**Product**
A motorised wooden butterfly that flaps its wings on a table, sold as a build-it-yourself kit.

**Who it is for**
- Children from 8 years, building with an adult, who want to see how a motor makes wings beat.
- The kit carries our name and our help desk answers for it, so it must go together first time with household tools.

**What it must do**
- Both wings beat together as mirror images, each through at least 35 degrees.
- 60 to 100 beats a minute on a 3 V supply, drawing no more than 0.5 W.
- At least 8 hours of flapping on one set of household cells.
- It carries no load. It should look friendly from the front.

**Limits**
- Within 135 x 135 mm on the table and 165 mm high, wings moving.
- No more than 200 g with cells.
- Indoor use in a dry room. It stands free and mates with nothing.

**Building it**
- No soldering, cutting or drilling by the customer.
- No joint needs a push of more than 50 N.

**Safety**
- Toy standards EN 71-1 and EN 62115.
- A wing held still by a child must not lead to overheating.
- An 8 mm finger must not reach the gears.
- Cells can be reached only with a tool.

**Volume and making**
- 30,000 kits a year.
- Our contract maker is a general toy and kit factory. It saws, routes, laser cuts, turns, moulds plastics, stamps, prints, paints and packs. Regional suppliers offer castings, wire goods, springs, fasteners, textiles, motors and electrical parts.

**Design reasoning**

**What the wings ask of the drive**

The wings carry nothing, so running loads are small. I allow 6 g for a wing with its fittings, centred 30 mm from its hinge: 0.006 x 9.81 x 30 = 1.8 mN m. The hard case is a child holding a wing while the motor pushes. That case sizes the links and pivots, and calls for protection in the circuit.

For the supply I compare household cells at 0.15 A. AAA cells hold about 1 Ah, or under 7 hours. Two C cells weigh about 130 g, which with 122 g of toy breaks the 200 g limit. Two AA cells in series give 3 V, weigh 46 g and should last about 2 / 0.15 = 13 hours.

A bare motor would need a long gear train in wood. A bought 1:48 gear motor turns at 100 rpm on 3 V, delivers 10 mN m and stalls at 40. Coupled straight to a crank, it would sit at the top of the allowed rate. An 18-tooth pinion on a 22-tooth wheel gives 82 beats a minute and 12 mN m. Lifting both wings takes about 1.3 mN m at the cranks, which leaves the rest for friction.

**Getting two wings to agree**

The simplest linkage hangs both links on one crank pin. But that pin also moves 7 mm sideways, so one link stands steeper than the other. With 68 mm links their tops then differ by about 5 mm, or some 15 degrees of wing. I use two equal crank gears that turn opposite ways, 30 mm apart. Each crank lies a quarter of a tooth pitch off a tooth, so one moulding serves both sides and still meshes with the cranks mirrored. A mesh one tooth out would set one crank 360 / 30 = 12 degrees off its mirror image. So each gear has a raised mark on its rear face, in line with its crank, and the builder meshes the two with their marks pointing at each other.

Each link pulls on a lug 19.6 mm from the wing's hinge. A 7 mm throw swings the wing from 10 degrees below level to 32 above, 42 in all. A 5 mm throw would give only 30.

A stalled motor puts 40 x 22/18 = 49 mN m on a crank. That is 7 N in a link square to the crank, and 20 N when the crank is 20 degrees from dead centre. I size for 20 N. Closer to dead centre the force can rise further, and only a test will show how far. If the links or pivots don't bear it, the drive needs a slipping clutch, which isn't in the model yet.

**Holding gears true in plywood**

The box, body and wings are 2.5 mm plywood. Die cutting would crush the narrow slots, and a router leaves round corners where tabs must seat. Laser cutting shapes all 26 wooden pieces without tooling; only the wings' screw pilots are drilled, in a jig. Sheet arrives between 2.3 and 2.7 mm thick, so the slots that grip are 2.7 wide with small crush nibs that leave 2.3. Where a screw enters a sheet's edge it is an M2 with a nut pressed into a T-slot, because the edge holds a tapping screw badly.

If one plate carried a crank, 0.2 mm of play over 2.5 mm of wood would let it tilt almost 5 degrees. Two plates with their middles 9.5 mm apart bring that to about 1.2. The crank gear's 6 mm journal runs in the rear plate, and a 2 mm steel axle pressed into its hub runs in the front one. The links' middles still lie 16.25 mm behind the rear plate's. At 20 N this loads the front bearing with 20 x 16.25 / 9.5 = 34 N, or 6.8 MPa on the wood, and only in a stall.

The same play can part the two gears by nearly 0.4 mm. Module 1 teeth have 2 mm of working depth and can spare it; module 0.5 has only 1 mm. Plywood teeth this small would chip, so the gears are moulded acetal, which runs dry and lets hub, journal and crank boss come in one piece. The volume suits moulds. The 2 mm pins are headed from wire and nickel plated. Moulded polyethylene rings cap the axles, upper link pins and hinge shafts. Narrow ribs in the bores crush to grip the pins, at an estimated 40 N in acetal and 30 N in a ring.

**Packing the box**

The motor lies across the front, low down, bolted to the front plate. The cells lie across the back, with the links passing above them. The crank gears reach 60 mm above the base, so the walls are 62.5 high. The box is 100 x 67 mm. Four screws hold the lid to the side walls, as four hold the base: a lid only pressed on could be pulled up, and would open the way to cells and gears. The front wall has tabs into both base and lid.

A post between the cranks rises through the lid to the butterfly. It is halved over both inner plates, and one screw from below draws it down. Its head carries the lower body plate. Two cross frames stand on that plate and fork over the post's head against rocking. They hold the 2 mm hinge shafts, 8 mm apart. An upper body plate closes the top. Each wing has two arms set on edge, forked over its root, each glued and clamped by a screw. One wing shape, turned over, serves both sides.

Two eyes, a scored nose and a smile give the front wall its face. The eyes are 7 mm wide, like the vents. At 9 mm they would let in an 8 mm finger, which could touch a turning ring.

**Wires and a held wing**

The holder brings its own slide switch and a keyed plug. The socket sits above the holder, in reach from the open back, and its leads run forward along the right wall. No lead crosses a moving joint.

A held wing draws 3 / (6 + 0.8 + 0.4) = 0.42 A through motor, fuse, cells and leads. A resettable fuse that holds 0.2 A and trips at 0.4 sits in the red lead, glued to the motor's can. The margin is thin. With tired cells the current stays below 0.4 A, and the fuse then relies on the can's warmth. So a thermal cut-out sits beside it on the can, in the same lead, and opens by heat whatever the current.

**Building and opening it**

The builder joins the battery plate, side walls and front wall, and screws them to the base. The drive is built between its two plates on the bench and lowered in. The plug goes in, then post, lid and lower body go down together, and the lid is screwed to the side walls. Each wing hangs its link through the lid's slot, goes on its shaft and is pinned to its crank from the open back. The upper body, cells and rear wall finish it. The rear wall is the battery door, held by two screws. Changing the motor means taking the wings, lid and post off again, which I accept in a toy.

**Check against the brief**

- Wing sweep: met, 42 degrees a side. They beat as mirror images, apart from play in the pivots, if the builder meshes the gears by their marks; nothing stops a mesh one tooth out, but the marks show it.
- Rate: met on 3 V, 82 a minute unloaded and a little less at work. It nears 60 when the cells fall to about 1.1 V each.
- Power: to be tested; 3 x 0.15 = 0.45 W expected, a thin margin.
- Running time: to be tested; about 13 hours expected.
- Size: met, about 112 wide, 120 deep and 146 high at the top of the stroke.
- Mass: met by estimate, 122 + 46 = 168 g. Denser plywood would eat into the margin.
- Friendly look: to be tested on children; the front has a face.
- Stands free: met, on five screw heads that span 92 x 42 mm. Cells, holder and motor put the centre of mass only about (55 x 21 - 29 x 15) / 168 = 4 mm behind the middle.
- Dry room: met by the materials, bare plywood, plastics and nickel-plated pins.
- First-time build with household tools: to be tested.
- No soldering, cutting or drilling: met, as the motor is bought with its leads, cut-out, fuse and socket joined. The wings need glue.
- Pushes under 50 N: to be tested, the wooden tabs above all, as the lid goes on to eight at once.
- Held wing: to be tested, with fresh and tired cells. The test must set the temperature at which the cut-out opens. The links hang 5.3 mm to one side of their lugs. If a lug alone takes the 20 x 5.3 = 106 N mm, the edge of its hole sees 6 x 106 / (2 x 2.5²) + 20 / (2 x 2.5) = 55 MPa, which can crush plywood. Before release the upper pins need a longer bearing or a lug on both sides of the link, and the test must then show that their holes last.
- Fingers: to be tested with the probe, straight and slanted. The vents and eyes are 7 mm wide and the link slot 4, all too narrow for an 8 mm finger.
- Cells behind a tool: to be tested. Two screws hold the door and four the lid. The front wall has no screw of its own, only its tabs in base and lid and those of the side walls; the pull test must take it in.
- EN 71-1 and EN 62115: to be tested.
- Volume: the processes suit 30,000 a year; not costed.

Two thin places remain. The post's leg has 1.5 mm of wood on each side of its nut, and the antenna stems are about 2.2 mm wide and may snap in a fall. Both stay open: the leg must be shown to hold its nut with the screw tight, and the stems must be widened if a drop breaks them.

design.py (build123d, millimetres) builds the pieces and their assembly, and ends with product, the parts list, where each made piece names the folder of its shop programs. Its other words: bodies: what moves as one, the first standing still; joins: how the copies of a body hold; joints: a tree, each at 0 in the pose drawn; holds_by: the pair that keeps a setting, or hand, or load; flexible: thin and springy; loops: pins that close a linkage; couples: gears, screws, belts and cables; cables: drawn only; order: each copy with the way it comes from, and how far; show: about six seconds of the product at work; yearly: how many are made in a year; spec: the ratings, loads, sizes and flows of such a product; drives: what moves each axis; tools: tool points with their payload. Part 1 of 2:

FILE: design.py
"""Wooden flapping butterfly: a gear motor in a plywood box turns two crank gears, whose links rock the wings."""

import math

from build123d import *

# Plywood and its joints
T = 2.5  # sheet thickness; 2.3 to 2.7 as delivered
BOX_TAB = 10.5  # tab length in the box
BODY_TAB = 9  # tab length in the butterfly
TAB_GRIP = 0.2  # a slot is this much shorter than its tab, which crushes to fit
SLOT_PLAY = 0.2
SLOT_W = T + SLOT_PLAY  # slots, notches and forks take the thickest sheet
NIB_L, NIB_H = 1.2, 0.2  # crush nibs on their walls centre the sheet, and reach the thinnest
LEAD_IN = 0.4  # chamfer on tabs, notches and hubs
LOCK_DRAW = 0.3  # a screwed tab ends short of the far face, so that the screw's washer draws the joint tight
PLAY = 0.3  # on each side of a piece that turns

# Screws: diameter, length, head diameter, head height
LOCK_SCREW = (2, 10, 3.5, 1.8)  # M2 with a washer head; it goes into a nut in a T-slot
WING_SCREW = (1.7, 2 * T, 3, 1.5)  # tapping, with a washer head and a blunt end
LOCK_WASHER, WING_WASHER = (6, 0.5), (5, 0.4)  # diameter, thickness
MOUNT_SCREW = (2.3, 7, 4.4, 1.9)
MOTOR_BOLT = (3, 25, 5.6, 2.4)  # right through the gear motor and its plate
WING_PILOT, MOUNT_PILOT = 1.3, 1.8
LOCK_CLEAR, MOUNT_CLEAR, BOLT_CLEAR = 2.2, 2.5, 3.4
SLOT_NUT, MOTOR_NUT = (4, 1.6), (5.5, 2.4)  # ISO 4032: across flats, height
NUT_DEPTH = 4.5  # a slot nut is pressed into its T-slot, this far from the sheet's edge

# Plain pins and shafts, and the rings that cap them
PIN_D = 2
PIN_HEAD_D, PIN_HEAD_H, PIN_POINT = 4, 0.8, 0.3
LINK_PIN_L, AXLE_L, SHAFT_L = 13, 21, 50
RUNNING_PLAY = 0.2  # on the diameter, in plywood
RUNNING_HOLE = PIN_D + RUNNING_PLAY
# A pin slips into its moulded bore, and three narrow ribs crush to grip it: 40 N in acetal, 30 N in a ring
PIN_BORE, BORE_LEAD_IN = 2.1, 0.3
RIB_D, RIB_W, GEAR_RIB_L, RING_RIB_L = 1.9, 0.3, 2.5, 4
RING_D, RING_L = 6, 5.5
RING_DEPTH = 4.4  # a ring is pushed on until the pin meets its floor, which leaves the joint its end play
SPACER_D = 6
DRAFT, FIT_DRAFT = 1, 0.5  # degrees, on mouldings; the smaller one in bores and on faces that fit
ROOT_R = 0.4  # in their inside corners

# Box
BOX_W, BOX_D, WALL_H = 100, 67, 62.5
CORNER_R = 2.5
LEDGE = 2.5  # base and lid stand proud of the walls
DECK = LOCK_SCREW[3] + T  # top of the base, which stands on its screw heads
SIDE_X = BOX_W / 2 - LEDGE - T / 2
WALL_Y = BOX_D / 2 - LEDGE - T / 2
WALL_TAB_X, SIDE_TAB_Y = 35, 21  # tabs in the base and lid
DOOR_TAB_HS = (WALL_H / 5, 4 * WALL_H / 5)  # the rear wall is the battery door, and slips on to these tabs
LINK_SLOT_L, LINK_SLOT_W, LINK_Y = 74, 4, 21
VENT_L, VENT_W, VENT_PITCH = 38, 7, 42  # pairs of slots let the motor's heat out, and keep fingers out
BASE_VENT_YS, DOOR_VENT_HS = (-22.5, -12.5, 21), (42, 53)
EYE_D, EYE_X, EYE_H = 7, 17.5, 39  # too narrow for a finger, like the vents
NOSE_H, NOSE_L = 37.5, 17.5
SMILE_X, SMILE_TOP, SMILE_BOTTOM = 17.5, 22, 9.5
SCORE_W, SCORE_DEPTH = 0.5, 0.3  # nose and smile

# Post and body
POST_W, POST_TOP = 18, 102  # heights count from the top of the base
POST_SLOT_PLAY = 0.3
HEAD_Y, HEAD_H, HEAD_FLARE = 23, 7, 11  # the post's head runs under the body, past both cross frames
POST_TAB_YS = (-10, 7)  # the body goes on one way only
FRAME_W, FRAME_H, FRAME_Y = 15, 16, 19
FORK_L = 6  # below the body each frame forks over the post's head
HINGE_X = 4
HINGE_H = POST_TOP + T + FRAME_H / 2
BODY_EDGE = [  # right half, from the tail to the forehead
    [(0, 56.5), (0.5, 56.3), (0.9, 55.5)],
    [(0.9, 55.5), (2.6, 50), (4.8, 43), (6.6, 36), (7.7, 27), (7.2, 19), (5.9, 14), (4.7, 9), (5.7, 4), (7.1, 0), (7.6, -3)],
    [(7.6, -3), (7.6, -26.8)],
    [(7.6, -26.8), (7.3, -27.7), (6.3, -28.2)],
    [(6.3, -28.2), (4.6, -28.4), (3.4, -29.3), (3.1, -30.7), (4, -33.5), (5.4, -37.5), (6.2, -42), (5.9, -45), (4.9, -47.2), (4.1, -48.6)],
    [(4.1, -48.6), (6, -51.5), (9.5, -55.2)],
    [(9.5, -55.2), (8.2, -57)],
    [(8.2, -57), (4.7, -53.4), (2.6, -50.1)],
    [(2.6, -50.1), (1.4, -51), (0, -51.3)],
]
ANTENNA_AT, ANTENNA_D = (10.3, -57.6), 7.5

# Wings: x runs outward from the hinge, y to the rear
WING_RISE = 7
ARM_H, ARM_L = 7.5, 14.3
ARM_Y = FRAME_Y - T - PLAY
HALVING_X = 7.5  # the arm's fork meets the wing's notch here
WING_ROOT_X = 3  # between the arms
# A screw comes up through the wing just in front of each arm, and its washer clamps the fork's lower prong.
WING_SCREW_X = 9.8
WING_SCREW_YS = [side * ARM_Y - SLOT_W / 2 - WING_SCREW[0] / 2 for side in (-1, 1)]
LUG_X = 19
LUG_W, LUG_R = 14, 4
LUG_Y = LINK_Y + 2 * T + PLAY
LUG_DROP = 3.5  # pin below the wing's underside
WING_EDGE = [  # from the rear arm round both lobes to the front of the root
    [(6, 19), (7.2, 22.5), (10, 27.2), (14, 31.2), (20.1, 34.4), (32.1, 39.6), (38.1, 42.2), (44.2, 44.1), (47.7, 44.4),
     (49.5, 42.9), (50, 39.8), (49.1, 35.7), (47.8, 30.4), (47.3, 24.4), (47.8, 18.4), (49.4, 12.4), (50.8, 6.3), (50.2, 1.3),
     (48.2, -2), (44.7, -4.4), (40.1, -5.4), (34.1, -5.4), (28.1, -4.7)],
    [(28.1, -4.7), (27.4, -5.3), (28.1, -5.9)],
    [(28.1, -5.9), (34.1, -7.5), (41.1, -9.4), (46.2, -12.1), (49.8, -16), (51.5, -20.7), (51.7, -25.7), (50.8, -32.7), (49.8, -39.7),
     (49, -47.6), (48.8, -54.6), (49.3, -61.2)],
    [(49.3, -61.2), (49, -62.5), (47.6, -62.9)],
    [(47.6, -62.9), (44.2, -61.9), (38.1, -59), (32.1, -55.1), (26.1, -49.6), (20.1, -42.6), (14, -34.6), (8.5, -26.6), (6, -22.3)],
]
WING_OPENINGS = {
    "rear fan": [
        [(12.6, 2.2), (18.5, 11.4), (24.8, 19.7)],
        [(24.8, 19.7), (25.7, 20), (26.1, 19)],
        [(26.1, 19), (24.2, 13.2), (21.5, 7.8)],
        [(21.5, 7.8), (30.2, 10.4)],
        [(30.2, 10.4), (30.8, 10.1), (30.7, 9.5)],
        [(30.7, 9.5), (25.1, 5.6), (19.6, 2.8)],
        [(19.6, 2.8), (25, 2.2), (30.1, 1.4)],
        [(30.1, 1.4), (30.6, 0.8), (30.1, 0.1)],
        [(30.1, 0.1), (21.5, -0.4), (12.6, 2.2)],
    ],
    "rear scallops": [
        [(33.7, 33.2), (35.6, 34.2), (38.6, 34.7), (41.1, 33.9), (41.9, 31.8), (41, 28.1), (37.7, 23.1)],
        [(37.7, 23.1), (40.6, 22), (43.4, 19.7), (45.1, 16.2), (44.5, 12.4), (42, 8.1)],
        [(42, 8.1), (44.5, 6.7), (46, 4), (45.3, 1), (42.7, -1.2), (40.1, -2.4), (39.1, -2), (39.8, -0.5), (41.1, 1.7),
         (41.4, 3.8), (40.3, 5.1), (38.9, 6.4), (39.4, 8.7), (40.6, 12), (41.1, 15.5), (39.7, 18.2), (37.3, 19.6), (35.3, 20.5),
         (34.5, 22.3), (35.3, 25.3), (36.9, 28.3), (37.3, 30.3), (36.1, 31.8), (33.7, 33.2)],
    ],
    "front fan": [
        [(10.3, -1.1), (32.6, -12.8)],
        [(32.6, -12.8), (32.9, -13.5), (32.4, -14)],
        [(32.4, -14), (25.5, -14)],
        [(25.5, -14), (29.2, -18.6), (32.2, -23.5)],
        [(32.2, -23.5), (32.1, -24.9), (30.7, -25.2)],
        [(30.7, -25.2), (26.2, -22.7), (22.1, -19.5)],
        [(22.1, -19.5), (23.2, -24.3), (23.7, -28.8)],
        [(23.7, -28.8), (22.9, -30.1), (21.4, -29.8)],
        [(21.4, -29.8), (19, -26.8), (16.5, -22.5), (14.2, -17.4), (12, -10.4), (10.3, -1.1)],
    ],
    "front scallops": [
        [(37.7, -12), (39.3, -11.3), (42.6, -12.6), (46.2, -15.9), (48, -19.6), (47.2, -21.9), (44.8, -23.2)],
        [(44.8, -23.2), (46.9, -25.9), (48.5, -29.6), (47.8, -32.3), (44.9, -33.6)],
        [(44.9, -33.6), (46.3, -36.1), (46.8, -39.1), (45.7, -41.6), (42.6, -42.7), (39.1, -42.7)],
        [(39.1, -42.7), (40.4, -46), (42.1, -50), (42.4, -52.5), (41.2, -53.7), (37.6, -53.1), (34.7, -51.6), (33.8, -50.2), (34.9, -49.1),
         (36.6, -49.6), (38, -49.4), (38.4, -47.8), (37.4, -44.5), (35.8, -41.2), (35.2, -39), (36.3, -37.8), (39.1, -38.8), (41.8, -39.4),
         (43, -38.2), (42.5, -35.3), (41.1, -33.1), (40.5, -31.3), (41.6, -30.2), (43.9, -30.3), (45.1, -29.2), (44.5, -26.6), (42.9, -24.6),
         (41.9, -22.8), (42.7, -21.5), (44.2, -20.2), (44.3, -18.3), (42.5, -15.2), (39.9, -13.4), (37.7, -12)],
    ],
}
WING_SPOTS = [  # centre, length, width, slant
    ((31.1, 27.6), 7.8, 2.4, 38),
    ((35.3, 13.2), 4.8, 3.8, 25),
    ((35.9, 3.1), 3, 2.6, 0),
    ((37, -16.9), 5.6, 3.8, -8),
    ((37.7, -24.7), 4.8, 3.2, -35),
    ((34.4, -31.3), 5.2, 3.6, -40),
    ((29.7, -39.3), 10, 3, -58),
]

# Links
LINK_W = 8
LINK_L = 68
LINK_TIP_R, LINK_TAPER = 2.8, 6  # both ends narrow, to clear the wing and the battery holder

# Gears; the teeth are deep enough to stay in mesh on axles that run in plywood
MODULE, PRESSURE_ANGLE, TOOTH_THINNING = 1, 20, 0.1
CRANK_TEETH, WHEEL_TEETH, PINION_TEETH = 30, 22, 18
GEAR_FACE, PINION_FACE, GEAR_WEB, GEAR_RIM = 2.5, 4, 1.5, 1.5
# A crank gear's hub has a shoulder, a journal that runs in the gear plate, and two flats for the drive wheel.
SHOULDER_D, JOURNAL_D, HUB_FLATS = 8, 6, 4.5
WHEEL_HUB_D, WHEEL_HUB_L, WHEEL_PLAY = 9, 5.5, 0.1
PINION_HUB_D, PINION_BORE_L = 8.4, 7.5  # blind: the end of the motor's shaft stops the pinion in mesh
THROW, CRANK_BOSS_D = 7, 5
MARK_R, MARK_L, MARK_W, MARK_H = 12, 2.5, 1, 0.3  # a raised mark in line with the crank
CRANK_X = MODULE * CRANK_TEETH / 2
CRANK_H = 44
MOTOR_H = CRANK_H - MODULE * (WHEEL_TEETH + PINION_TEETH) / 2

# TT gear motor
MOTOR_W, MOTOR_T = 22.5, 18.8
MOTOR_NOSE, MOTOR_NECK, MOTOR_TAIL = 11.3, -26.3, -52  # along it from the shaft
MOTOR_SHAFT_D, MOTOR_FLATS, MOTOR_SHAFT_OUT = 5.4, 3.7, 9
MOTOR_BOSS_D, MOTOR_BOSS_H = 9, 0.4
MOTOR_BOLT_X, MOTOR_BOLT_PITCH = 20.5, 17.5
MOTOR_PEG_X, MOTOR_PEG_D = 11, 4
MOTOR_LUG_X, MOTOR_HOOK_X = 14.3, -16
MOTOR_TAG_X, MOTOR_TAG_OUT, MOTOR_CAN_T = -48, 8.2, 15.1
SHAFT_GRIP, SHAFT_PLAY = 0.05, 0.1  # the pinion grips the shaft's flats only, so that a thumb seats it

# Holder for two AA cells (IEC LR6), with a slide switch at its end
HOLDER_L, HOLDER_W, HOLDER_H, HOLDER_WALL = 66, 32, 15, 1.2
BAY_L, BAY_X = 55, -4
CELL_D, CELL_L, CELL_PITCH = 14.3, 50.3, 15
CELL_Z = HOLDER_WALL + CELL_D / 2
CONTACT_T, CONTACT_PRESS, SPRING_WIRE = 0.4, 0.3, 0.6
CELL_PLUS = BAY_L / 2 - CONTACT_T  # from the bay's middle to a cell's button
SWITCH_X, SWITCH_TRAVEL, KNOB, KNOB_DEPTH = 28.5, 3, (3.4, 4.8, 8), 2
HOLDER_SCREW_PITCH = 20
FINGER_L, FINGER_Z = 22, 4  # its long sides are cut down to here, well below the cells' widest line
HOLDER_H_MID = HOLDER_W / 2 + 0.3  # just clear of the base
DOOR_GAP = 0.5  # from the rear wall to the cells, and round the switch's knob

# Leads, their keyed plug and socket (JST PH, 2 mm pitch), the fuse and the thermal cut-out
LEAD_D, LEAD_BEND, LEAD_PITCH = 1.3, 6, 2
LEAD_OUT, LEAD_H = 10.5, 24  # where the leads leave the holder's end: from its back, and above the base
PLUG, PLUG_DEPTH, PLUG_KEY = (4.5, 5.8, 7), 5, (0.3, 2)
SOCKET, SOCKET_RIM, SOCKET_GRIP, PLUG_GRIP = (6, 7.5, 12), 1, 0.1, 0.05
SOCKET_OUT = T + 1  # its mouth, from the front of the battery plate
SOCKET_X, SOCKET_H = 39, 42  # above the holder, in reach when the rear wall is off
FUSE, FUSE_X = (10, 5, 2), -38  # on the motor's can, along it from the shaft
CUTOUT, CUTOUT_X = (4, 10, 2), -30  # beside the fuse, and across the can

# Inner plates: the gear plate stands behind the post's leg, the motor plate in front of it
PLATE_Y = 4.75
PLATE_H, PLATE_TAB_X = 62, 9
PLATE_FOOT, PLATE_HEAD = [(15.5, 0), (15.5, 3)], [(22.5, 47), (6, PLATE_H)]  # right edge: x and height
MOTOR_PLATE_WAIST = [(22.5, 20)]
GEAR_PLATE_WAIST = [(8, 10), (8, 31), (22.5, 41)]  # it passes the pinion's hub, and the post's leg backs it
MOTOR_HALVING_H, GEAR_HALVING_H = 46, 58  # the deep halving holds the post upright; the other clears the crank gears
HALVING_DEPTH = 4
LEG_W = 2 * PLATE_Y - SLOT_W
LEG_TAB = LEG_W - TAB_GRIP - SLOT_PLAY  # its nut spreads the leg's prongs, so below it they narrow to clear the slot's ends
BATTERY_PLATE_H, BATTERY_TAB_H = 26, 19  # it is tabbed into the base and both side walls
BATTERY_PLATE_WAIST = (20, 12)
EAR_X, EAR_H = 33, 49  # its ear holds the socket

# The drive, fore and aft
MOTOR_Y = -PLATE_Y - T / 2 - MOTOR_T
AXLE_RING_Y = -PLATE_Y - T / 2 - PLAY
GEAR_Y = AXLE_RING_Y - RING_DEPTH + AXLE_L  # rear face of the crank gears, where the axles' heads seat
SHOULDER_L = GEAR_Y - (PLATE_Y + T / 2 + PLAY)
JOURNAL_L = GEAR_Y - WHEEL_HUB_L / 2
HUB_L = JOURNAL_L + WHEEL_HUB_L
PINION_Y = PINION_FACE / 2  # rear face of its teeth, which stand midway between the plates
PINION_FLOOR = PINION_Y - (MOTOR_Y + MOTOR_T + MOTOR_SHAFT_OUT)  # from there to the shaft's end
LINK_FRONT, LINK_REAR = LINK_Y - T / 2, LINK_Y + T / 2
CRANK_BOSS_L = LINK_FRONT - PLAY - GEAR_Y
CRANK_BORE_L = LINK_PIN_L - T - 2 * PLAY  # blind: the pin meets its floor, and leaves the link its end play
HOLDER_Y = WALL_Y - T / 2 - DOOR_GAP - CELL_Z - CELL_D / 2
BATTERY_PLATE_Y = HOLDER_Y - T / 2

BASE_TABS_ACROSS = [
    *[(x, -WALL_Y) for x in (-WALL_TAB_X, WALL_TAB_X)],
    *[(x, y) for x in (-PLATE_TAB_X, PLATE_TAB_X) for y in (-PLATE_Y, PLATE_Y, BATTERY_PLATE_Y)],
]
BASE_TABS_ALONG = [(x, y) for x in (-SIDE_X, SIDE_X) for y in (-SIDE_TAB_Y, SIDE_TAB_Y)]

SIDES = (-1, 1)
ON_FOOT = (Align.CENTER, Align.MIN)
STANDING = (Align.CENTER, Align.CENTER, Align.MIN)


def polar(radius, degrees):
    return radius * math.cos(math.radians(degrees)), radius * math.sin(math.radians(degrees))


def on_wing(out, up):
    """x, z of a point of the right wing, from its distance along and above the hinge line."""
    (ax, az), (bx, bz) = polar(out, WING_RISE), polar(up, WING_RISE + 90)
    return HINGE_X + ax + bx, DECK + HINGE_H + az + bz


LUG_PIN = on_wing(LUG_X, -T / 2 - LUG_DROP)
CRANK = (CRANK_X, DECK + CRANK_H)
REACH = math.dist(CRANK, LUG_PIN)
CRANK_ANGLE = math.degrees(math.atan2(LUG_PIN[1] - CRANK[1], LUG_PIN[0] - CRANK[0])
                           + math.acos((THROW**2 + REACH**2 - LINK_L**2) / (2 * THROW * REACH)))
CRANK_PIN = tuple(c + d for c, d in zip(CRANK, polar(THROW, CRANK_ANGLE)))
LINK_ANGLE = math.degrees(math.atan2(LUG_PIN[1] - CRANK_PIN[1], LUG_PIN[0] - CRANK_PIN[0]))


# ---------------------------------------------------------------- features


def tab(length, reach=T):
    """A chamfered tab that points to -y."""
    half = length / 2
    Polygon((-half, 0), (-half, LEAD_IN - reach), (LEAD_IN - half, -reach), (half - LEAD_IN, -reach), (half, LEAD_IN - reach), (half, 0),
            align=None)


def t_slot():
    # for a lock screw that comes from -y through another sheet, and for its nut
    with Locations((0, -T)):
        SlotOverall(2 * (LOCK_SCREW[1] + LOCK_CLEAR / 2), LOCK_CLEAR, rotation=90, mode=Mode.SUBTRACT)
    with Locations((0, NUT_DEPTH)):
        Rectangle(SLOT_NUT[0] - TAB_GRIP, SLOT_NUT[1] + SLOT_PLAY, align=ON_FOOT, mode=Mode.SUBTRACT)


def screwed_tab(length):
    tab(length, T - LOCK_DRAW)
    t_slot()


def nibbed(start, end):
    """One wall of a slot or notch, with two crush nibs: pairs of along and across."""
    half, quarter = SLOT_W / 2, (end - start) / 4
    nib = [(-NIB_L / 2, half), (0, half - NIB_H), (NIB_L / 2, half)]
    return [(start, half), *[(at + u, v) for at in (start + quarter, end - quarter) for u, v in nib], (end, half)]


def slot(length, rotation=0):
    half = (length - TAB_GRIP) / 2
    wall = nibbed(-half, half)
    Polygon(*[(u, -v) for u, v in wall], *reversed(wall), rotation=rotation, align=None, mode=Mode.SUBTRACT)


def notch(depth):
    """A halving notch that opens to -y, with a chamfered mouth."""
    wall = [(0, SLOT_W / 2 + LEAD_IN), *nibbed(LEAD_IN, depth)]
    Polygon(*[(v, u) for u, v in wall], *[(-v, u) for u, v in reversed(wall)], align=None, mode=Mode.SUBTRACT)


def pin_bore(depth, rib_l):
    """The room for a pin that enters at z = 0: a lead-in, a slip fit, and three crush ribs at the far end."""
    with BuildPart() as bore:
        Cylinder(PIN_BORE / 2, depth, align=STANDING)
        with BuildSketch(Plane.XY.offset(depth - rib_l)):
            Circle(PIN_BORE / 2)
        extrude(amount=rib_l - depth, taper=-FIT_DRAFT)
        Cone(PIN_BORE / 2 + BORE_LEAD_IN, PIN_BORE / 2, BORE_LEAD_IN, align=STANDING)
        with BuildSketch(Plane.XY.offset(depth)):
            with PolarLocations(PIN_D / 2, 3, start_angle=60):
                Rectangle(PIN_D / 2, RIB_W)
            Circle(RIB_D / 2, mode=Mode.SUBTRACT)
        extrude(amount=-rib_l, mode=Mode.SUBTRACT)
    return bore.part


def flatted(d, flats):
    """A circle with two flats."""
    Circle(d / 2)
    Rectangle(flats, d, mode=Mode.INTERSECT)


def drawn(strokes):
    """The face inside a closed chain of strokes: two points make a line, three an arc, more a spline."""
    with BuildSketch() as shape:
        with BuildLine():
            for points in strokes:
                {2: Line, 3: ThreePointArc}.get(len(points), Spline)(*points)
        make_face()
    face = shape.face()
    return face if face.normal_at().Z > 0 else -face


def toothed(teeth, first):
    """An involute gear's outline with round roots; its first tooth stands at that angle."""
    pitch_r, step = MODULE * teeth / 2, 360 / teeth
    base_r = pitch_r * math.cos(math.radians(PRESSURE_ANGLE))

    def involute(r):
        angle = math.acos(base_r / r)
        return math.degrees(math.tan(angle) - angle)

    def flank(middle, side):
        half = math.degrees((math.pi * MODULE / 2 - TOOTH_THINNING) / 2 / pitch_r) + involute(pitch_r)
        return [polar(r, middle + side * (half - involute(r))) for r in (base_r, pitch_r, pitch_r + MODULE)]

    strokes = []
    for k in range(teeth):
        middle = first + k * step
        rising, falling = flank(middle, -1), flank(middle, 1)[::-1]
        root = polar(pitch_r - 1.25 * MODULE, middle + step / 2)
        strokes += [rising, [rising[-1], falling[0]], falling, [falling[-1], root, flank(middle + step, -1)[0]]]
    return drawn(strokes)


def gear_blank(teeth, first, face):
    """Toothed rim and web; the flat side lies on z = 0."""
    with BuildPart() as gear:
        with BuildSketch():
            add(toothed(teeth, first))
        extrude(amount=face)
        with BuildSketch(Plane.XY.offset(face)):
            Circle(MODULE * (teeth / 2 - 1.25) - GEAR_RIM)
        extrude(amount=GEAR_WEB - face, taper=DRAFT, mode=Mode.SUBTRACT)
    return gear.part


def roots(gear):
    """The circles where rim, hub and bosses meet the web."""
    return [edge for edge in gear.edges().filter_by(GeomType.CIRCLE) if edge.is_closed and round(edge.arc_center.Z, 3) in (0, GEAR_WEB)]


def cover_outline():
    RectangleRounded(BOX_W, BOX_D, CORNER_R)


def vents(*rows):
    with Locations(*[(0, row) for row in rows]), GridLocations(VENT_PITCH, 0, 2, 1):
        SlotOverall(VENT_L, VENT_W, mode=Mode.SUBTRACT)


def standing_plate(edge):
    """A symmetric inner plate from its right edge, with two tabs for the base."""
    Polygon(*edge, *[(-x, h) for x, h in reversed(edge)], align=None)
    with Locations((-PLATE_TAB_X, 0), (PLATE_TAB_X, 0)):
        tab(BOX_TAB)


def drive_plate(waist, halving_h, axle_hole):
    """A plate that carries both cranks, and is halved into the post."""
    standing_plate(PLATE_FOOT + waist + PLATE_HEAD)
    with Locations(Location((0, PLATE_H), 180)):
        notch(PLATE_H - halving_h)
    with Locations((-CRANK_X, CRANK_H), (CRANK_X, CRANK_H)):
        Circle(axle_hole / 2, mode=Mode.SUBTRACT)


def body_outline():
    """Tail, thorax, head and antennae, with slots for the cross frames."""
    add(drawn(BODY_EDGE + [[(-x, y) for x, y in points] for points in BODY_EDGE]))
    with Locations(ANTENNA_AT, (-ANTENNA_AT[0], ANTENNA_AT[1])):
        Circle(ANTENNA_D / 2)
    with Locations((0, -FRAME_Y), (0, FRAME_Y)):
        slot(BODY_TAB)


# ---------------------------------------------------------------- box


def make_base():
    with BuildPart() as base:
        with BuildSketch():
            cover_outline()
            with Locations(*BASE_TABS_ACROSS):
                slot(BOX_TAB)
            with Locations(*BASE_TABS_ALONG):
                slot(BOX_TAB, 90)
            slot(LEG_W, 90)
            vents(*BASE_VENT_YS)
        extrude(amount=T)
    return base.part


def make_lid():
    with BuildPart() as lid:
        with BuildSketch():
            cover_outline()
            with Locations((-WALL_TAB_X, -WALL_Y), (WALL_TAB_X, -WALL_Y)):
                slot(BOX_TAB)
            with Locations((-SIDE_X, 0), (SIDE_X, 0), *BASE_TABS_ALONG):
                slot(BOX_TAB, 90)
            Rectangle(T + POST_SLOT_PLAY, POST_W + POST_SLOT_PLAY, mode=Mode.SUBTRACT)
            with Locations((0, LINK_Y)):
                SlotOverall(LINK_SLOT_L, LINK_SLOT_W, mode=Mode.SUBTRACT)
        extrude(amount=T)
    return lid.part


def make_front_wall():
    with BuildPart() as wall:
        with BuildSketch():
            Rectangle(BOX_W, WALL_H, align=ON_FOOT)
            with Locations(*[Location((s * WALL_TAB_X, WALL_H), 180) for s in SIDES]):
                tab(BOX_TAB)
            with Locations((-WALL_TAB_X, 0), (WALL_TAB_X, 0)):
                tab(BOX_TAB)
            with Locations((-SIDE_X, WALL_H / 2), (SIDE_X, WALL_H / 2)):
                slot(BOX_TAB, 90)
            with Locations((-EYE_X, EYE_H), (EYE_X, EYE_H)):
                Circle(EYE_D / 2, mode=Mode.SUBTRACT)
        extrude(amount=T)
        with BuildSketch(Plane.XY.offset(T)):
            with Locations((0, NOSE_H)):
                Rectangle(SCORE_W, NOSE_L)
            SlotArc(Edge.make_three_point_arc((-SMILE_X, SMILE_TOP), (0, SMILE_BOTTOM), (SMILE_X, SMILE_TOP)), SCORE_W)
        extrude(amount=-SCORE_DEPTH, mode=Mode.SUBTRACT)
    return wall.part


def make_rear_wall():
    with BuildPart() as wall:  # the battery door: it slips in between base and lid, and two screws hold it
        with BuildSketch():
            with Locations((0, WALL_H / 2)):
                Rectangle(BOX_W, WALL_H - 2 * SLOT_PLAY)
                with GridLocations(2 * SIDE_X, 0, 2, 1):
                    Circle((LOCK_CLEAR + SLOT_PLAY) / 2, mode=Mode.SUBTRACT)
            with Locations(*[(side * SIDE_X, h) for side in SIDES for h in DOOR_TAB_HS]):
                Rectangle(SLOT_W + SLOT_PLAY, BOX_TAB + SLOT_PLAY, mode=Mode.SUBTRACT)
            with Locations((SWITCH_X, HOLDER_H_MID)):
                RectangleRounded(KNOB[0] + 2 * DOOR_GAP, KNOB[1] + SWITCH_TRAVEL + 2 * DOOR_GAP, DOOR_GAP, mode=Mode.SUBTRACT)
            vents(*DOOR_VENT_HS)
        extrude(amount=T)
    return wall.part


def make_side_wall():
    half = WALL_Y - T / 2
    with BuildPart() as wall:
        with BuildSketch():
            Rectangle(2 * half, WALL_H, align=ON_FOOT)
            with Locations(Location((-half, WALL_H / 2), -90), Location((0, WALL_H), 180), *[Location((half, h), 90) for h in DOOR_TAB_HS]):
                tab(BOX_TAB)
            with Locations(*[Location((s * SIDE_TAB_Y, WALL_H), 180) for s in SIDES]):  # the plain tab between them shows which end is up
                screwed_tab(BOX_TAB)
            with Locations((-SIDE_TAB_Y, 0), (SIDE_TAB_Y, 0)):
                screwed_tab(BOX_TAB)
            with Locations((BATTERY_PLATE_Y, BATTERY_TAB_H)):
                slot(BOX_TAB, 90)
            with Locations(Location((half, WALL_H / 2), 90)):  # for the battery door
                t_slot()
        extrude(amount=T)
    return wall.part


def make_gear_plate():
    with BuildPart() as plate:
        with BuildSketch():
            drive_plate(GEAR_PLATE_WAIST, GEAR_HALVING_H, JOURNAL_D + RUNNING_PLAY)
        extrude(amount=T)
    return plate.part


def make_motor_plate():
    with BuildPart() as plate:
        with BuildSketch():
            drive_plate(MOTOR_PLATE_WAIST, MOTOR_HALVING_H, RUNNING_HOLE)
            with Locations((0, MOTOR_H)):  # fits the TT gear motor's boss and its two M3 holes, either way round
                with GridLocations(2 * CRANK_X, 0, 2, 1):
                    Circle((MOTOR_BOSS_D + RUNNING_PLAY) / 2, mode=Mode.SUBTRACT)
                with GridLocations(2 * (MOTOR_BOLT_X - CRANK_X), MOTOR_BOLT_PITCH, 2, 2):
                    Circle(BOLT_CLEAR / 2, mode=Mode.SUBTRACT)
        extrude(amount=T)
    return plate.part


def make_battery_plate():
    half = SIDE_X - T / 2
    with BuildPart() as plate:
        with BuildSketch():
            standing_plate([*PLATE_FOOT, BATTERY_PLATE_WAIST, (half, BATTERY_PLATE_WAIST[1]), (half, BATTERY_PLATE_H)])
            with Locations(*[Location((side * half, BATTERY_TAB_H), side * 90) for side in SIDES]):
                tab(BOX_TAB)
            with Locations((EAR_X, BATTERY_PLATE_H)):
                Rectangle(half - EAR_X, EAR_H - BATTERY_PLATE_H, align=(Align.MIN, Align.MIN))
            with Locations((SOCKET_X, SOCKET_H)):
                Rectangle(SOCKET[0] - SOCKET_GRIP, SOCKET[1] - SOCKET_GRIP, mode=Mode.SUBTRACT)
            with Locations((0, HOLDER_H_MID)), GridLocations(HOLDER_SCREW_PITCH, 0, 2, 1):
                Circle(MOUNT_CLEAR / 2, mode=Mode.SUBTRACT)
        extrude(amount=T)
    return plate.part


# ---------------------------------------------------------------- butterfly


def make_post():
    half, chin = POST_W / 2, POST_TOP - HEAD_H
    front, rear = MOTOR_HALVING_H - HALVING_DEPTH, GEAR_HALVING_H - HALVING_DEPTH
    leg = [(LEG_TAB / 2, 0), (LEG_W / 2, NUT_DEPTH), (LEG_W / 2, GEAR_HALVING_H)]
    with BuildPart() as post:
        with BuildSketch():
            Polygon((-half, front), (0, front), (0, rear), (half, rear), (half, chin - HEAD_FLARE), (HEAD_Y, chin), (HEAD_Y, POST_TOP),
                    (-HEAD_Y, POST_TOP), (-HEAD_Y, chin), (-half, chin - HEAD_FLARE), align=None)
            # It goes down through the lid and straddles both plates; the screw in its leg draws them on to the base
            with Locations((-PLATE_Y, front), (PLATE_Y, rear)):
                notch(HALVING_DEPTH)
            Polygon(*leg, *[(-y, h) for y, h in reversed(leg)], align=None)
            screwed_tab(LEG_TAB)
            with Locations(*[Location((y, POST_TOP), 180) for y in POST_TAB_YS]):
                screwed_tab(BODY_TAB)
        extrude(amount=T)
    return post.part


def make_lower_body():
    with BuildPart() as body:
        with BuildSketch():
            body_outline()
            with Locations(*[(0, y) for y in POST_TAB_YS]):
                slot(BODY_TAB, 90)
        extrude(amount=T)
    return body.part


def make_upper_body():
    with BuildPart() as body:
        with BuildSketch():
            body_outline()
        extrude(amount=T)
    return body.part


def make_cross_frame():
    with BuildPart() as frame:
        with BuildSketch():
            Rectangle(FRAME_W, FRAME_H)
            with Locations((0, -FRAME_H / 2)):
                tab(BODY_TAB, T + FORK_L)
            with Locations((0, -FRAME_H / 2 - T - FORK_L)):
                notch(FORK_L)
            with Locations(Location((0, FRAME_H / 2), 180)):
                tab(BODY_TAB)
            with Locations((-HINGE_X, 0), (HINGE_X, 0)):
                Circle(RUNNING_HOLE / 2, mode=Mode.SUBTRACT)
        extrude(amount=T)
    return frame.part


def make_wing():
    rear, front = WING_EDGE[0][0], WING_EDGE[-1][-1]
    root = [front, (front[0], -ARM_Y), (WING_ROOT_X, -ARM_Y), (WING_ROOT_X, ARM_Y), (rear[0], ARM_Y), rear]
    with BuildPart() as wing:
        with BuildSketch():
            add(drawn(WING_EDGE + [list(pair) for pair in zip(root, root[1:])]))
            for strokes in WING_OPENINGS.values():
                add(drawn(strokes), mode=Mode.SUBTRACT)
            for centre, length, width, slant in WING_SPOTS:
                with Locations(centre):
                    Ellipse(length / 2, width / 2, rotation=slant, mode=Mode.SUBTRACT)
            with Locations(*[Location((WING_ROOT_X, side * ARM_Y), -90) for side in SIDES]):
                notch(HALVING_X - WING_ROOT_X)
            with Locations((LUG_X, LUG_Y)):  # the lug is glued in
                Rectangle(BODY_TAB, SLOT_W, mode=Mode.SUBTRACT)
            with Locations(*[(WING_SCREW_X, y) for y in WING_SCREW_YS]):
                Circle(WING_PILOT / 2, mode=Mode.SUBTRACT)
        extrude(amount=T)
    return wing.part


def make_hinge_arm():
    with BuildPart() as arm:
        with BuildSketch():
            Rectangle(ARM_L, ARM_H, align=(Align.MIN, Align.CENTER))
            Circle(ARM_H / 2)
            Circle(RUNNING_HOLE / 2, mode=Mode.SUBTRACT)
            with Locations(Location((ARM_L, 0), 90)):
                notch(ARM_L - HALVING_X)
        extrude(amount=T)
    return arm.part


def make_link_lug():
    with BuildPart() as lug:
        with BuildSketch() as outline:
            with Locations((0, LUG_DROP)):
                Rectangle(LUG_W, LUG_DROP + LUG_R, align=(Align.CENTER, Align.MAX))
            fillet(outline.vertices().group_by(Axis.Y)[0], LUG_R)
            with Locations(Location((0, LUG_DROP), 180)):
                tab(BODY_TAB)
            Circle(RUNNING_HOLE / 2, mode=Mode.SUBTRACT)
        extrude(amount=T)
    return lug.part


def make_link():
    half, neck = LINK_W / 2, LINK_L - LINK_TAPER
    with BuildPart() as link:
        with BuildSketch():
            Polygon((0, -LINK_TIP_R), (LINK_TAPER, -half), (neck, -half), (LINK_L, -LINK_TIP_R),
                    (LINK_L, LINK_TIP_R), (neck, half), (LINK_TAPER, half), (0, LINK_TIP_R), align=None)
            with Locations((0, 0), (LINK_L, 0)):
                Circle(LINK_TIP_R)
                Circle(RUNNING_HOLE / 2, mode=Mode.SUBTRACT)
        extrude(amount=T)
    return link.part


def make_spacer():
    with BuildPart() as spacer:
        with BuildSketch():
            Circle(SPACER_D / 2)
            Circle(RUNNING_HOLE / 2, mode=Mode.SUBTRACT)
        extrude(amount=T)
    return spacer.part


# ---------------------------------------------------------------- gears, rings and pins


def crank_bores():
    """Both enter from the rear: the axle's goes right through, the crank pin's is blind."""
    return [pin_bore(HUB_L, GEAR_RIB_L), Pos(THROW, 0, -CRANK_BOSS_L) * pin_bore(CRANK_BORE_L, GEAR_RIB_L)]


def make_crank_gear():
    # the crank lies a quarter of a pitch off a tooth, so that two of these mesh with their cranks mirrored
    with BuildPart() as gear:
        add(gear_blank(CRANK_TEETH, 90 / CRANK_TEETH, GEAR_FACE))
        with BuildSketch(Plane.XY.offset(GEAR_WEB)):
            Circle(SHOULDER_D / 2)
        extrude(amount=SHOULDER_L - GEAR_WEB, taper=DRAFT)
        Cylinder(JOURNAL_D / 2, JOURNAL_L, align=STANDING)
        with BuildSketch(Plane.XY.offset(JOURNAL_L)):
            flatted(JOURNAL_D, HUB_FLATS)
        extrude(amount=WHEEL_HUB_L, taper=FIT_DRAFT)
        chamfer(gear.faces().sort_by(Axis.Z)[-1].edges(), LEAD_IN)
        with BuildSketch(), Locations((THROW, 0)):  # the boss reaches out to the link
            Circle(CRANK_BOSS_D / 2)
        extrude(amount=-CRANK_BOSS_L, taper=DRAFT)
        fillet(roots(gear.part), ROOT_R)
        with BuildSketch(), Locations((MARK_R, 0)):  # in a right mesh the marks of both gears can point at each other
            Rectangle(MARK_L, MARK_W)
        extrude(amount=-MARK_H)
        add(crank_bores(), mode=Mode.SUBTRACT)
    return gear.part


def wheel_bore():
    with BuildPart() as bore:
        with BuildSketch(Plane.XY.offset(GEAR_FACE / 2)):
            flatted(JOURNAL_D + WHEEL_PLAY, HUB_FLATS + WHEEL_PLAY)
        extrude(amount=WHEEL_HUB_L / 2, both=True)
    return bore.part


def make_drive_wheel():
    with BuildPart() as wheel:  # alike on both sides; it slips on to the crank gear's flats, and the plates shut it in
        with BuildSketch():
            add(toothed(WHEEL_TEETH, 0))
        extrude(amount=GEAR_FACE)
        for z, way in ((0, -1), (GEAR_FACE, 1)):
            with BuildSketch(Plane.XY.offset(z)):
                Circle(WHEEL_HUB_D / 2)
            extrude(amount=way * (WHEEL_HUB_L - GEAR_FACE) / 2, taper=DRAFT)
        add(wheel_bore(), mode=Mode.SUBTRACT)
    return wheel.part


def pinion_bore():
    with BuildPart() as bore:  # fits the TT motor's shaft, 5.4 with flats 3.7 apart
        with BuildSketch(Plane.XY.offset(PINION_FLOOR)):
            flatted(MOTOR_SHAFT_D + SHAFT_PLAY, MOTOR_FLATS - SHAFT_GRIP)
        extrude(amount=PINION_BORE_L)
    return bore.part


def make_motor_pinion():
    with BuildPart() as pinion:
        add(gear_blank(PINION_TEETH, 180 / PINION_TEETH, PINION_FACE))
        for start, end in ((0, PINION_FLOOR - GEAR_WEB), (GEAR_WEB, PINION_FLOOR + PINION_BORE_L)):
            with BuildSketch(Plane.XY.offset(start)):
                Circle(PINION_HUB_D / 2)
            extrude(amount=end - start, taper=DRAFT)
        fillet(roots(pinion.part), ROOT_R)
        add(pinion_bore(), mode=Mode.SUBTRACT)
        chamfer(pinion.faces().sort_by(Axis.Z)[-1].inner_wires()[0].edges(), BORE_LEAD_IN)
    return pinion.part


def make_ring():
    half, middle = RING_D / 2, RING_L / 2
    end = half - middle * math.tan(math.radians(DRAFT))
    with BuildPart() as ring:
        with BuildSketch(Plane.XZ):
            Polygon((0, 0), (end, 0), (half, middle), (end, RING_L), (0, RING_L), align=None)
        revolve(axis=Axis.Z)
        add(pin_bore(RING_DEPTH, RING_RIB_L), mode=Mode.SUBTRACT)
    return ring.part


def pin_profile(length):
    """r, z of a headed pin: the head stands on z = 0, the shank points to -z."""
    shank, head, edge = PIN_D / 2, PIN_HEAD_D / 2, PIN_HEAD_H / 4
    return [(0, -length), (shank - PIN_POINT, -length), (shank, PIN_POINT - length), (shank, 0), (head, 0),
            (head, PIN_HEAD_H - edge), (head - edge, PIN_HEAD_H), (0, PIN_HEAD_H)]


def headed_pin(length):
    with BuildPart() as pin:
        with BuildSketch(Plane.XZ):
            Polygon(*pin_profile(length), align=None)
        revolve(axis=Axis.Z)
    return pin.part


def make_link_pin():
    return headed_pin(LINK_PIN_L)


def make_gear_axle():
    return headed_pin(AXLE_L)  # it carries no torque


def shaft_profile():
    """r, z of a hinge shaft, which stands on z = 0 and is pointed at both ends."""
    shank, tip = PIN_D / 2, PIN_D / 2 - PIN_POINT
    return [(0, 0), (tip, 0), (shank, PIN_POINT), (shank, SHAFT_L - PIN_POINT), (tip, SHAFT_L), (0, SHAFT_L)]


def make_hinge_shaft():
    with BuildPart() as shaft:
        with BuildSketch(Plane.XZ):
            Polygon(*shaft_profile(), align=None)
        revolve(axis=Axis.Z)
    return shaft.part


# ---------------------------------------------------------------- bought parts


def pan_screw(d, length, head_d, head_h, tip_d, point):
    with BuildPart() as screw:
        with BuildSketch(Plane.XZ):
            Polygon((0, -length), (tip_d / 2, -length), (d / 2, point - length), (d / 2, 0), (head_d / 2, 0),
                    (head_d / 2, 0.6 * head_h), (0.34 * head_d, head_h), (0, head_h), align=None)
        revolve(axis=Axis.Z)
        with BuildSketch(Plane.XY.offset(head_h)):  # cross recess
            Rectangle(0.55 * head_d, 0.14 * head_d)
            Rectangle(0.14 * head_d, 0.55 * head_d)
        extrude(amount=-0.6 * head_h, mode=Mode.SUBTRACT)
    return screw.part


def washer_screw(sizes, washer):
    with BuildPart() as screw:
        add(pan_screw(*sizes, tip_d=0.75 * sizes[0], point=0.3))
        Cylinder(washer[0] / 2, washer[1], align=STANDING)
    return screw.part


def make_lock_screw():
    return washer_screw(LOCK_SCREW, LOCK_WASHER)


def make_wing_screw():
    return washer_screw(WING_SCREW, WING_WASHER)


def make_mount_screw():
    return pan_screw(*MOUNT_SCREW, tip_d=0.5, point=1.8)


def make_motor_bolt():
    return pan_screw(*MOTOR_BOLT, tip_d=2.3, point=0.4)


def hexagon_nut(d, flats, height):
    with BuildPart() as nut:
        with BuildSketch():
            RegularPolygon(flats / 2, 6, major_radius=False)
        extrude(amount=height)
        Hole(d / 2)
    return nut.part


def make_slot_nut():
    return hexagon_nut(LOCK_SCREW[0], *SLOT_NUT)


def make_motor_nut():
    return hexagon_nut(MOTOR_BOLT[0], *MOTOR_NUT)


def make_motor_gearbox():
    middle = MOTOR_T / 2
    with BuildPart() as box:
        with Locations(((MOTOR_NOSE + MOTOR_NECK) / 2, 0)):
            Box(MOTOR_NOSE - MOTOR_NECK, MOTOR_W, MOTOR_T, align=STANDING)
        fillet(box.edges().filter_by(Axis.Z).group_by(Axis.X)[-1], 5)
        fillet(box.edges().filter_by(Axis.Z).group_by(Axis.X)[0], 1.5)
        chamfer(box.faces().sort_by(Axis.Z)[-1].edges() + box.faces().sort_by(Axis.Z)[0].edges(), 0.5)
        with BuildSketch(Plane.XY.offset(middle + 2)), Locations(((MOTOR_NOSE + MOTOR_NECK) / 2, 0)):  # seam of the two halves
            Rectangle(50, 50)
            RectangleRounded(MOTOR_NOSE - MOTOR_NECK - 0.6, MOTOR_W - 0.6, 4.7, mode=Mode.SUBTRACT)
        extrude(amount=0.3, mode=Mode.SUBTRACT)
        with Locations((MOTOR_LUG_X - 3, 0, middle)):  # front lug
            Box(6, 5.4, 3)
        with Locations((MOTOR_LUG_X, 0, middle)):
            Cylinder(2.7, 3)
            Hole(1.5)
        with Locations((0, 0, MOTOR_T)):
            Cylinder(MOTOR_BOSS_D / 2, MOTOR_BOSS_H, align=STANDING)
        with Locations((-MOTOR_PEG_X, 0, -1)):
            Cylinder(MOTOR_PEG_D / 2, 2)
        with Locations((MOTOR_HOOK_X, 0, middle)):  # hooks for the strap
            Box(2, MOTOR_W + 1.6, 3)
        with Locations((-MOTOR_BOLT_X, 0)), GridLocations(0, MOTOR_BOLT_PITCH, 1, 2):
            Hole(MOTOR_BOLT[0] / 2)
        Hole(MOTOR_SHAFT_D / 2 + 0.1)
    return box.part


def make_motor_can():
    with BuildPart() as can:  # size 130, about its own axis
        with BuildSketch(Plane.YZ.offset(MOTOR_NECK)):
            Circle(10.1)
            Rectangle(21, MOTOR_CAN_T, mode=Mode.INTERSECT)
        extrude(amount=MOTOR_TAIL + 2 - MOTOR_NECK)
        with BuildSketch(Plane.YZ.offset(MOTOR_TAIL + 2)):  # rear bearing
            Circle(5)
        extrude(amount=-1)
        with Locations((MOTOR_TAG_X, 0, -MOTOR_TAG_OUT), (MOTOR_TAG_X, 0, MOTOR_TAG_OUT)):  # solder tags
            Box(0.4, 2.2, 2)
    return can.part


def make_motor_strap():
    front, middle = MOTOR_HOOK_X + 2, MOTOR_T / 2
    with BuildPart() as strap:
        with Locations((front, 0, middle)):
            Box(front - MOTOR_TAIL + 1, MOTOR_W + 1.8, 5.4, align=(Align.MAX, Align.CENTER, Align.CENTER))
            Box(front - MOTOR_TAIL, MOTOR_W + 0.2, 5.4, align=(Align.MAX, Align.CENTER, Align.CENTER), mode=Mode.SUBTRACT)
        with Locations((MOTOR_HOOK_X, 0, middle)):  # windows that catch the hooks
            Box(2.4, MOTOR_W + 4, 3.4, mode=Mode.SUBTRACT)
    return strap.part


def make_motor_shaft():
    with BuildPart() as shaft:
        with BuildSketch():
            flatted(MOTOR_SHAFT_D, MOTOR_FLATS)
        extrude(amount=MOTOR_T + MOTOR_SHAFT_OUT)
        with Locations((0, 0, MOTOR_T / 2)):  # round in its bearings
            Cylinder(MOTOR_SHAFT_D / 2, MOTOR_T - 1)
        with Locations((0, 0, MOTOR_T + MOTOR_SHAFT_OUT)):
            Hole(0.9, 7)
    return shaft.part


def make_holder_tray():
    with BuildPart() as tray:
        with BuildSketch():
            RectangleRounded(HOLDER_L, HOLDER_W, 1)
        extrude(amount=HOLDER_H)
        with Locations((BAY_X, 0, HOLDER_WALL)):
            Box(BAY_L, HOLDER_W - 2 * HOLDER_WALL, HOLDER_H, align=STANDING, mode=Mode.SUBTRACT)
        with BuildSketch(Plane.YZ.offset(BAY_X)):  # a saddle parts the cells and takes the screws
            Rectangle(CELL_PITCH / 2, MOUNT_SCREW[1] - T + 0.5, align=ON_FOOT)
            with Locations((0, CELL_Z)), GridLocations(CELL_PITCH, 0, 2, 1):
                Circle(CELL_D / 2 + 0.1, mode=Mode.SUBTRACT)
        extrude(amount=BAY_L / 3, both=True)
        with Locations((BAY_X, 0, FINGER_Z)), GridLocations(0, HOLDER_W, 1, 2):  # room for fingers
            Box(FINGER_L, 2 * HOLDER_WALL, HOLDER_H, align=STANDING, mode=Mode.SUBTRACT)
        with Locations((SWITCH_X, 0, HOLDER_H - KNOB_DEPTH)):
            Box(KNOB[0] + 0.2, KNOB[1] + SWITCH_TRAVEL, KNOB[2], align=STANDING, mode=Mode.SUBTRACT)
        with GridLocations(HOLDER_SCREW_PITCH, 0, 2, 1):
            Hole(MOUNT_PILOT / 2)
    return tray.part


def make_holder_contacts():
    fitted = 2 * CELL_PLUS - CELL_L + CONTACT_PRESS  # the springs press on the cells' bottoms
    coil = Helix(pitch=(fitted - SPRING_WIRE / 2) / 3, height=fitted - SPRING_WIRE / 2, radius=4.2, cone_angle=-30)
    with BuildPart() as spring:
        with BuildSketch(Plane(coil @ 0, z_dir=coil % 0)):
            Circle(SPRING_WIRE / 2)
        sweep(path=coil, is_frenet=True)
    with BuildPart() as contacts:
        for way in (-1, 1):
            with BuildSketch(Plane.YZ.offset(BAY_X + way * BAY_L / 2)), Locations((0, CELL_Z)):
                with GridLocations(CELL_PITCH, 0, 2, 1):
                    Rectangle(10, 10)
                if way < 0:  # the strap that sets the cells in series
                    Rectangle(CELL_PITCH, 4)
            extrude(amount=-way * CONTACT_T)
            with Locations(Location((BAY_X - way * CELL_PLUS, way * CELL_PITCH / 2, CELL_Z), (0, way * 90, 0))):
                add(spring.part)
            with Locations(Location((BAY_X + way * CELL_PLUS, way * CELL_PITCH / 2, CELL_Z), (0, -way * 90, 0))):
                Cone(2.5, 2, CONTACT_PRESS, align=STANDING)  # sprung boss for the cell's button
    return contacts.part


def make_switch_knob():
    with BuildPart() as knob:
        with Locations((SWITCH_X, -SWITCH_TRAVEL / 2, HOLDER_H - KNOB_DEPTH)):
            Box(*KNOB, align=STANDING)
    return knob.part


def make_fuse():
    with BuildPart() as fuse:  # a flat PTC strap in its sleeve
        Box(*FUSE, align=STANDING)
        fillet(fuse.edges().filter_by(Axis.X), 0.5)
    return fuse.part


def make_thermal_cutout():
    with BuildPart() as cutout:  # a flat bimetal switch in its sleeve
        Box(*CUTOUT, align=STANDING)
        fillet(cutout.edges().filter_by(Axis.Y), 0.5)
    return cutout.part


def plug_shape(grip):
    with BuildPart() as plug:  # its nose lies on z = 0
        Box(PLUG[0], PLUG[1] - grip, PLUG[2], align=STANDING)
        chamfer(plug.faces().sort_by(Axis.Z)[0].edges(), LEAD_IN)
        with Locations((PLUG[0] / 2, 0)):
            Box(2 * PLUG_KEY[0], PLUG_KEY[1], PLUG[2], align=STANDING)
    return plug.part


def make_plug():
    return plug_shape(0)


def make_socket():
    with BuildPart() as socket:  # its mouth lies on z = 0
        with Locations((0, 0, -SOCKET[2])):
            Box(*SOCKET, align=STANDING)
        chamfer(socket.faces().sort_by(Axis.Z)[-1].edges(), LEAD_IN)
        with Locations((0, 0, -SOCKET_OUT - SOCKET_RIM)):  # it is pushed into a panel up to this rim
            Box(SOCKET[0] + 2 * SOCKET_RIM, SOCKET[1] + 2 * SOCKET_RIM, SOCKET_RIM, align=STANDING)
        with Locations((0, 0, -PLUG_DEPTH)):
            add(plug_shape(PLUG_GRIP), mode=Mode.SUBTRACT)
    return socket.part


def make_cell():
    with BuildPart() as cell:  # IEC LR6
        Cylinder(CELL_D / 2, CELL_L - 1.2, align=STANDING)
        chamfer(cell.edges().filter_by(GeomType.CIRCLE), 0.4)
        Cylinder(2.55, CELL_L, align=STANDING)
    return cell.part

# ---------------------------------------------------------------- places


def facing_front(x, y, z, turn=0):
    """A piece whose z axis points to the front from this point, turned anticlockwise as seen from there."""
    return Location((x, y, z), (90, 0, 0)) * Rot(0, 0, turn)


def facing_rear(x, y, z):
    return Location((x, y, z), (-90, 0, 0))


def across(x, y, z, turn=0):
    """A sheet that stands across the box, with its middle at y."""
    return facing_front(x, y + T / 2, z, turn)


def along(x):
    """A sheet that stands on the base, fore and aft, with its middle at x."""
    return Plane.YZ.offset(x - T / 2).location * Pos(0, DECK)


def from_below(x, y, z):
    return Location((x, y, z), (180, 0, 0))


def sided(side, angle):
    """An angle of the right side (1), or its mirror image on the left (-1)."""
    return angle if side > 0 else 180 - angle


HINGE_Z, BODY_Z = DECK + HINGE_H, DECK + POST_TOP
UNDER_ARM, WING_TIP = on_wing(WING_SCREW_X, -ARM_H / 2), on_wing(WING_EDGE[-1][0][0], 0)
MOTOR_AT = Plane((-CRANK_X, MOTOR_Y, DECK + MOTOR_H), x_dir=(-1, 0, 0), z_dir=(0, 1, 0)).location
WHEEL_TURN = sided(-1, CRANK_ANGLE)
PINION_TURN = -WHEEL_TURN * WHEEL_TEETH / PINION_TEETH
HOLDER_Z = DECK + HOLDER_H_MID
HOLDER_AT = facing_rear(0, HOLDER_Y, HOLDER_Z)
SOCKET_Y = HOLDER_Y - T + SOCKET_OUT
SOCKET_AT = facing_rear(SOCKET_X, SOCKET_Y, DECK + SOCKET_H)
RING_Y, LUG_RING_Y = SHAFT_L / 2 - RING_DEPTH, LUG_Y + T / 2
MOTOR_BOLTS = [(MOTOR_BOLT_X - CRANK_X, DECK + MOTOR_H + s * MOTOR_BOLT_PITCH / 2) for s in SIDES]
LOCKS = [  # under each lock screw's head: side walls, the post's leg, its head, the battery door, and the lid
    *[from_below(x, y, DECK - T) for x, y in [*BASE_TABS_ALONG, (0, 0)]],
    *[Location((0, y, BODY_Z + T)) for y in POST_TAB_YS],
    *[facing_rear(s * SIDE_X, WALL_Y + T / 2, DECK + WALL_H / 2) for s in SIDES],
    *[Location((x, y, DECK + WALL_H + T)) for x, y in BASE_TABS_ALONG],
]

if __name__ == "__main__":
    side_wall, cross_frame, wing = make_side_wall(), make_cross_frame(), make_wing()
    arm, lug, link, spacer = make_hinge_arm(), make_link_lug(), make_link(), make_spacer()
    crank_gear, ring, link_pin, axle = make_crank_gear(), make_ring(), make_link_pin(), make_gear_axle()
    shaft, lock_screw, mount_screw, cell = make_hinge_shaft(), make_lock_screw(), make_mount_screw(), make_cell()
    motor_bolt, motor_nut, wing_screw, slot_nut = make_motor_bolt(), make_motor_nut(), make_wing_screw(), make_slot_nut()
    assembly = Compound(children=[
        Location((0, 0, DECK - T)) * make_base(),  # Base-1
        across(0, -WALL_Y, DECK) * make_front_wall(),  # Front wall-1
        across(0, WALL_Y, DECK) * make_rear_wall(),  # Rear wall-1
        *[along(s * SIDE_X) * side_wall for s in SIDES],  # Side wall
        Location((0, 0, DECK + WALL_H)) * make_lid(),  # Lid-1
        across(0, PLATE_Y, DECK) * make_gear_plate(),  # Gear plate-1
        across(0, -PLATE_Y, DECK) * make_motor_plate(),  # Motor plate-1
        across(0, BATTERY_PLATE_Y, DECK) * make_battery_plate(),  # Battery plate-1
        along(0) * make_post(),  # Post-1
        Location((0, 0, BODY_Z)) * make_lower_body(),  # Lower body-1
        *[across(0, s * FRAME_Y, HINGE_Z) * cross_frame for s in SIDES],  # Cross frame
        Location((0, 0, BODY_Z + T + FRAME_H)) * make_upper_body(),  # Upper body-1
        *[Location((s * HINGE_X, 0, HINGE_Z), (0, -sided(s, WING_RISE), 0)) * Pos(0, 0, -T / 2) * wing for s in SIDES],  # Wing
        *[across(s * HINGE_X, y, HINGE_Z, sided(s, WING_RISE)) * arm for s in SIDES for y in (-ARM_Y, ARM_Y)],  # Hinge arm
        *[across(s * LUG_PIN[0], LUG_Y, LUG_PIN[1], s * WING_RISE) * lug for s in SIDES],  # Link lug
        *[across(s * CRANK_PIN[0], LINK_Y, CRANK_PIN[1], sided(s, LINK_ANGLE)) * link for s in SIDES],  # Link
        *[across(s * LUG_PIN[0], LUG_Y - T, LUG_PIN[1]) * spacer for s in SIDES],  # Spacer
        *[facing_front(s * CRANK_X, GEAR_Y, CRANK[1], sided(s, CRANK_ANGLE)) * crank_gear for s in SIDES],  # Crank gear
        facing_front(-CRANK_X, GEAR_FACE / 2, CRANK[1], WHEEL_TURN) * make_drive_wheel(),  # Drive wheel-1
        facing_front(-CRANK_X, PINION_Y, DECK + MOTOR_H, PINION_TURN) * make_motor_pinion(),  # Motor pinion-1
        *[facing_rear(s * CRANK_X, GEAR_Y, CRANK[1]) * axle for s in SIDES],  # Gear axle
        *[facing_rear(s * CRANK_PIN[0], LINK_REAR + PLAY, CRANK_PIN[1]) * link_pin for s in SIDES],  # Link pin
        *[facing_front(s * LUG_PIN[0], LUG_RING_Y + RING_DEPTH - LINK_PIN_L, LUG_PIN[1]) * link_pin for s in SIDES],  # Link pin
        *[facing_front(s * HINGE_X, SHAFT_L / 2, HINGE_Z) * shaft for s in SIDES],  # Hinge shaft
        *[facing_front(s * CRANK_X, AXLE_RING_Y, CRANK[1]) * ring for s in SIDES],  # Ring
        *[facing_rear(s * LUG_PIN[0], LUG_RING_Y, LUG_PIN[1]) * ring for s in SIDES],  # Ring
        *[facing_front(s * HINGE_X, -RING_Y, HINGE_Z) * ring for s in SIDES],  # Ring
        *[facing_rear(s * HINGE_X, RING_Y, HINGE_Z) * ring for s in SIDES],  # Ring
        MOTOR_AT * make_motor_gearbox(),  # Motor gearbox-1
        MOTOR_AT * Pos(0, 0, MOTOR_T / 2) * make_motor_can(),  # Motor can-1
        MOTOR_AT * make_motor_strap(),  # Motor strap-1
        MOTOR_AT * Rot(0, 0, -PINION_TURN) * make_motor_shaft(),  # Motor shaft-1
        MOTOR_AT * Pos(FUSE_X, 0, (MOTOR_T - MOTOR_CAN_T) / 2 - FUSE[2]) * make_fuse(),  # Fuse-1
        MOTOR_AT * Pos(CUTOUT_X, 0, (MOTOR_T - MOTOR_CAN_T) / 2 - CUTOUT[2]) * make_thermal_cutout(),  # Thermal cutout-1
        SOCKET_AT * make_socket(),  # Socket-1
        SOCKET_AT * Pos(0, 0, -PLUG_DEPTH) * make_plug(),  # Plug-1
        HOLDER_AT * make_holder_tray(),  # Holder tray-1
        HOLDER_AT * make_holder_contacts(),  # Holder contacts-1
        HOLDER_AT * make_switch_knob(),  # Switch knob-1
        *[HOLDER_AT * Location((BAY_X + s * (CELL_PLUS - CELL_L), s * CELL_PITCH / 2, CELL_Z), (0, s * 90, 0)) * cell for s in SIDES],  # Cell
        *[facing_front(x, MOTOR_Y, z) * motor_bolt for x, z in MOTOR_BOLTS],  # Motor bolt
        *[facing_rear(x, T / 2 - PLATE_Y, z) * Rot(0, 0, 30) * motor_nut for x, z in MOTOR_BOLTS],  # Motor nut
        *[facing_front(s * HOLDER_SCREW_PITCH / 2, HOLDER_Y - T, HOLDER_Z) * mount_screw for s in SIDES],  # Mount screw
        *[Location((s * UNDER_ARM[0], y, UNDER_ARM[1]), (0, 180 - s * WING_RISE, 0)) * wing_screw for s in SIDES for y in WING_SCREW_YS],  # Wing screw
        *[place * lock_screw for place in LOCKS],  # Lock screw
        *[place * Pos(0, 0, -T - NUT_DEPTH - SLOT_NUT[1]) * slot_nut for place in LOCKS],  # Slot nut
    ])
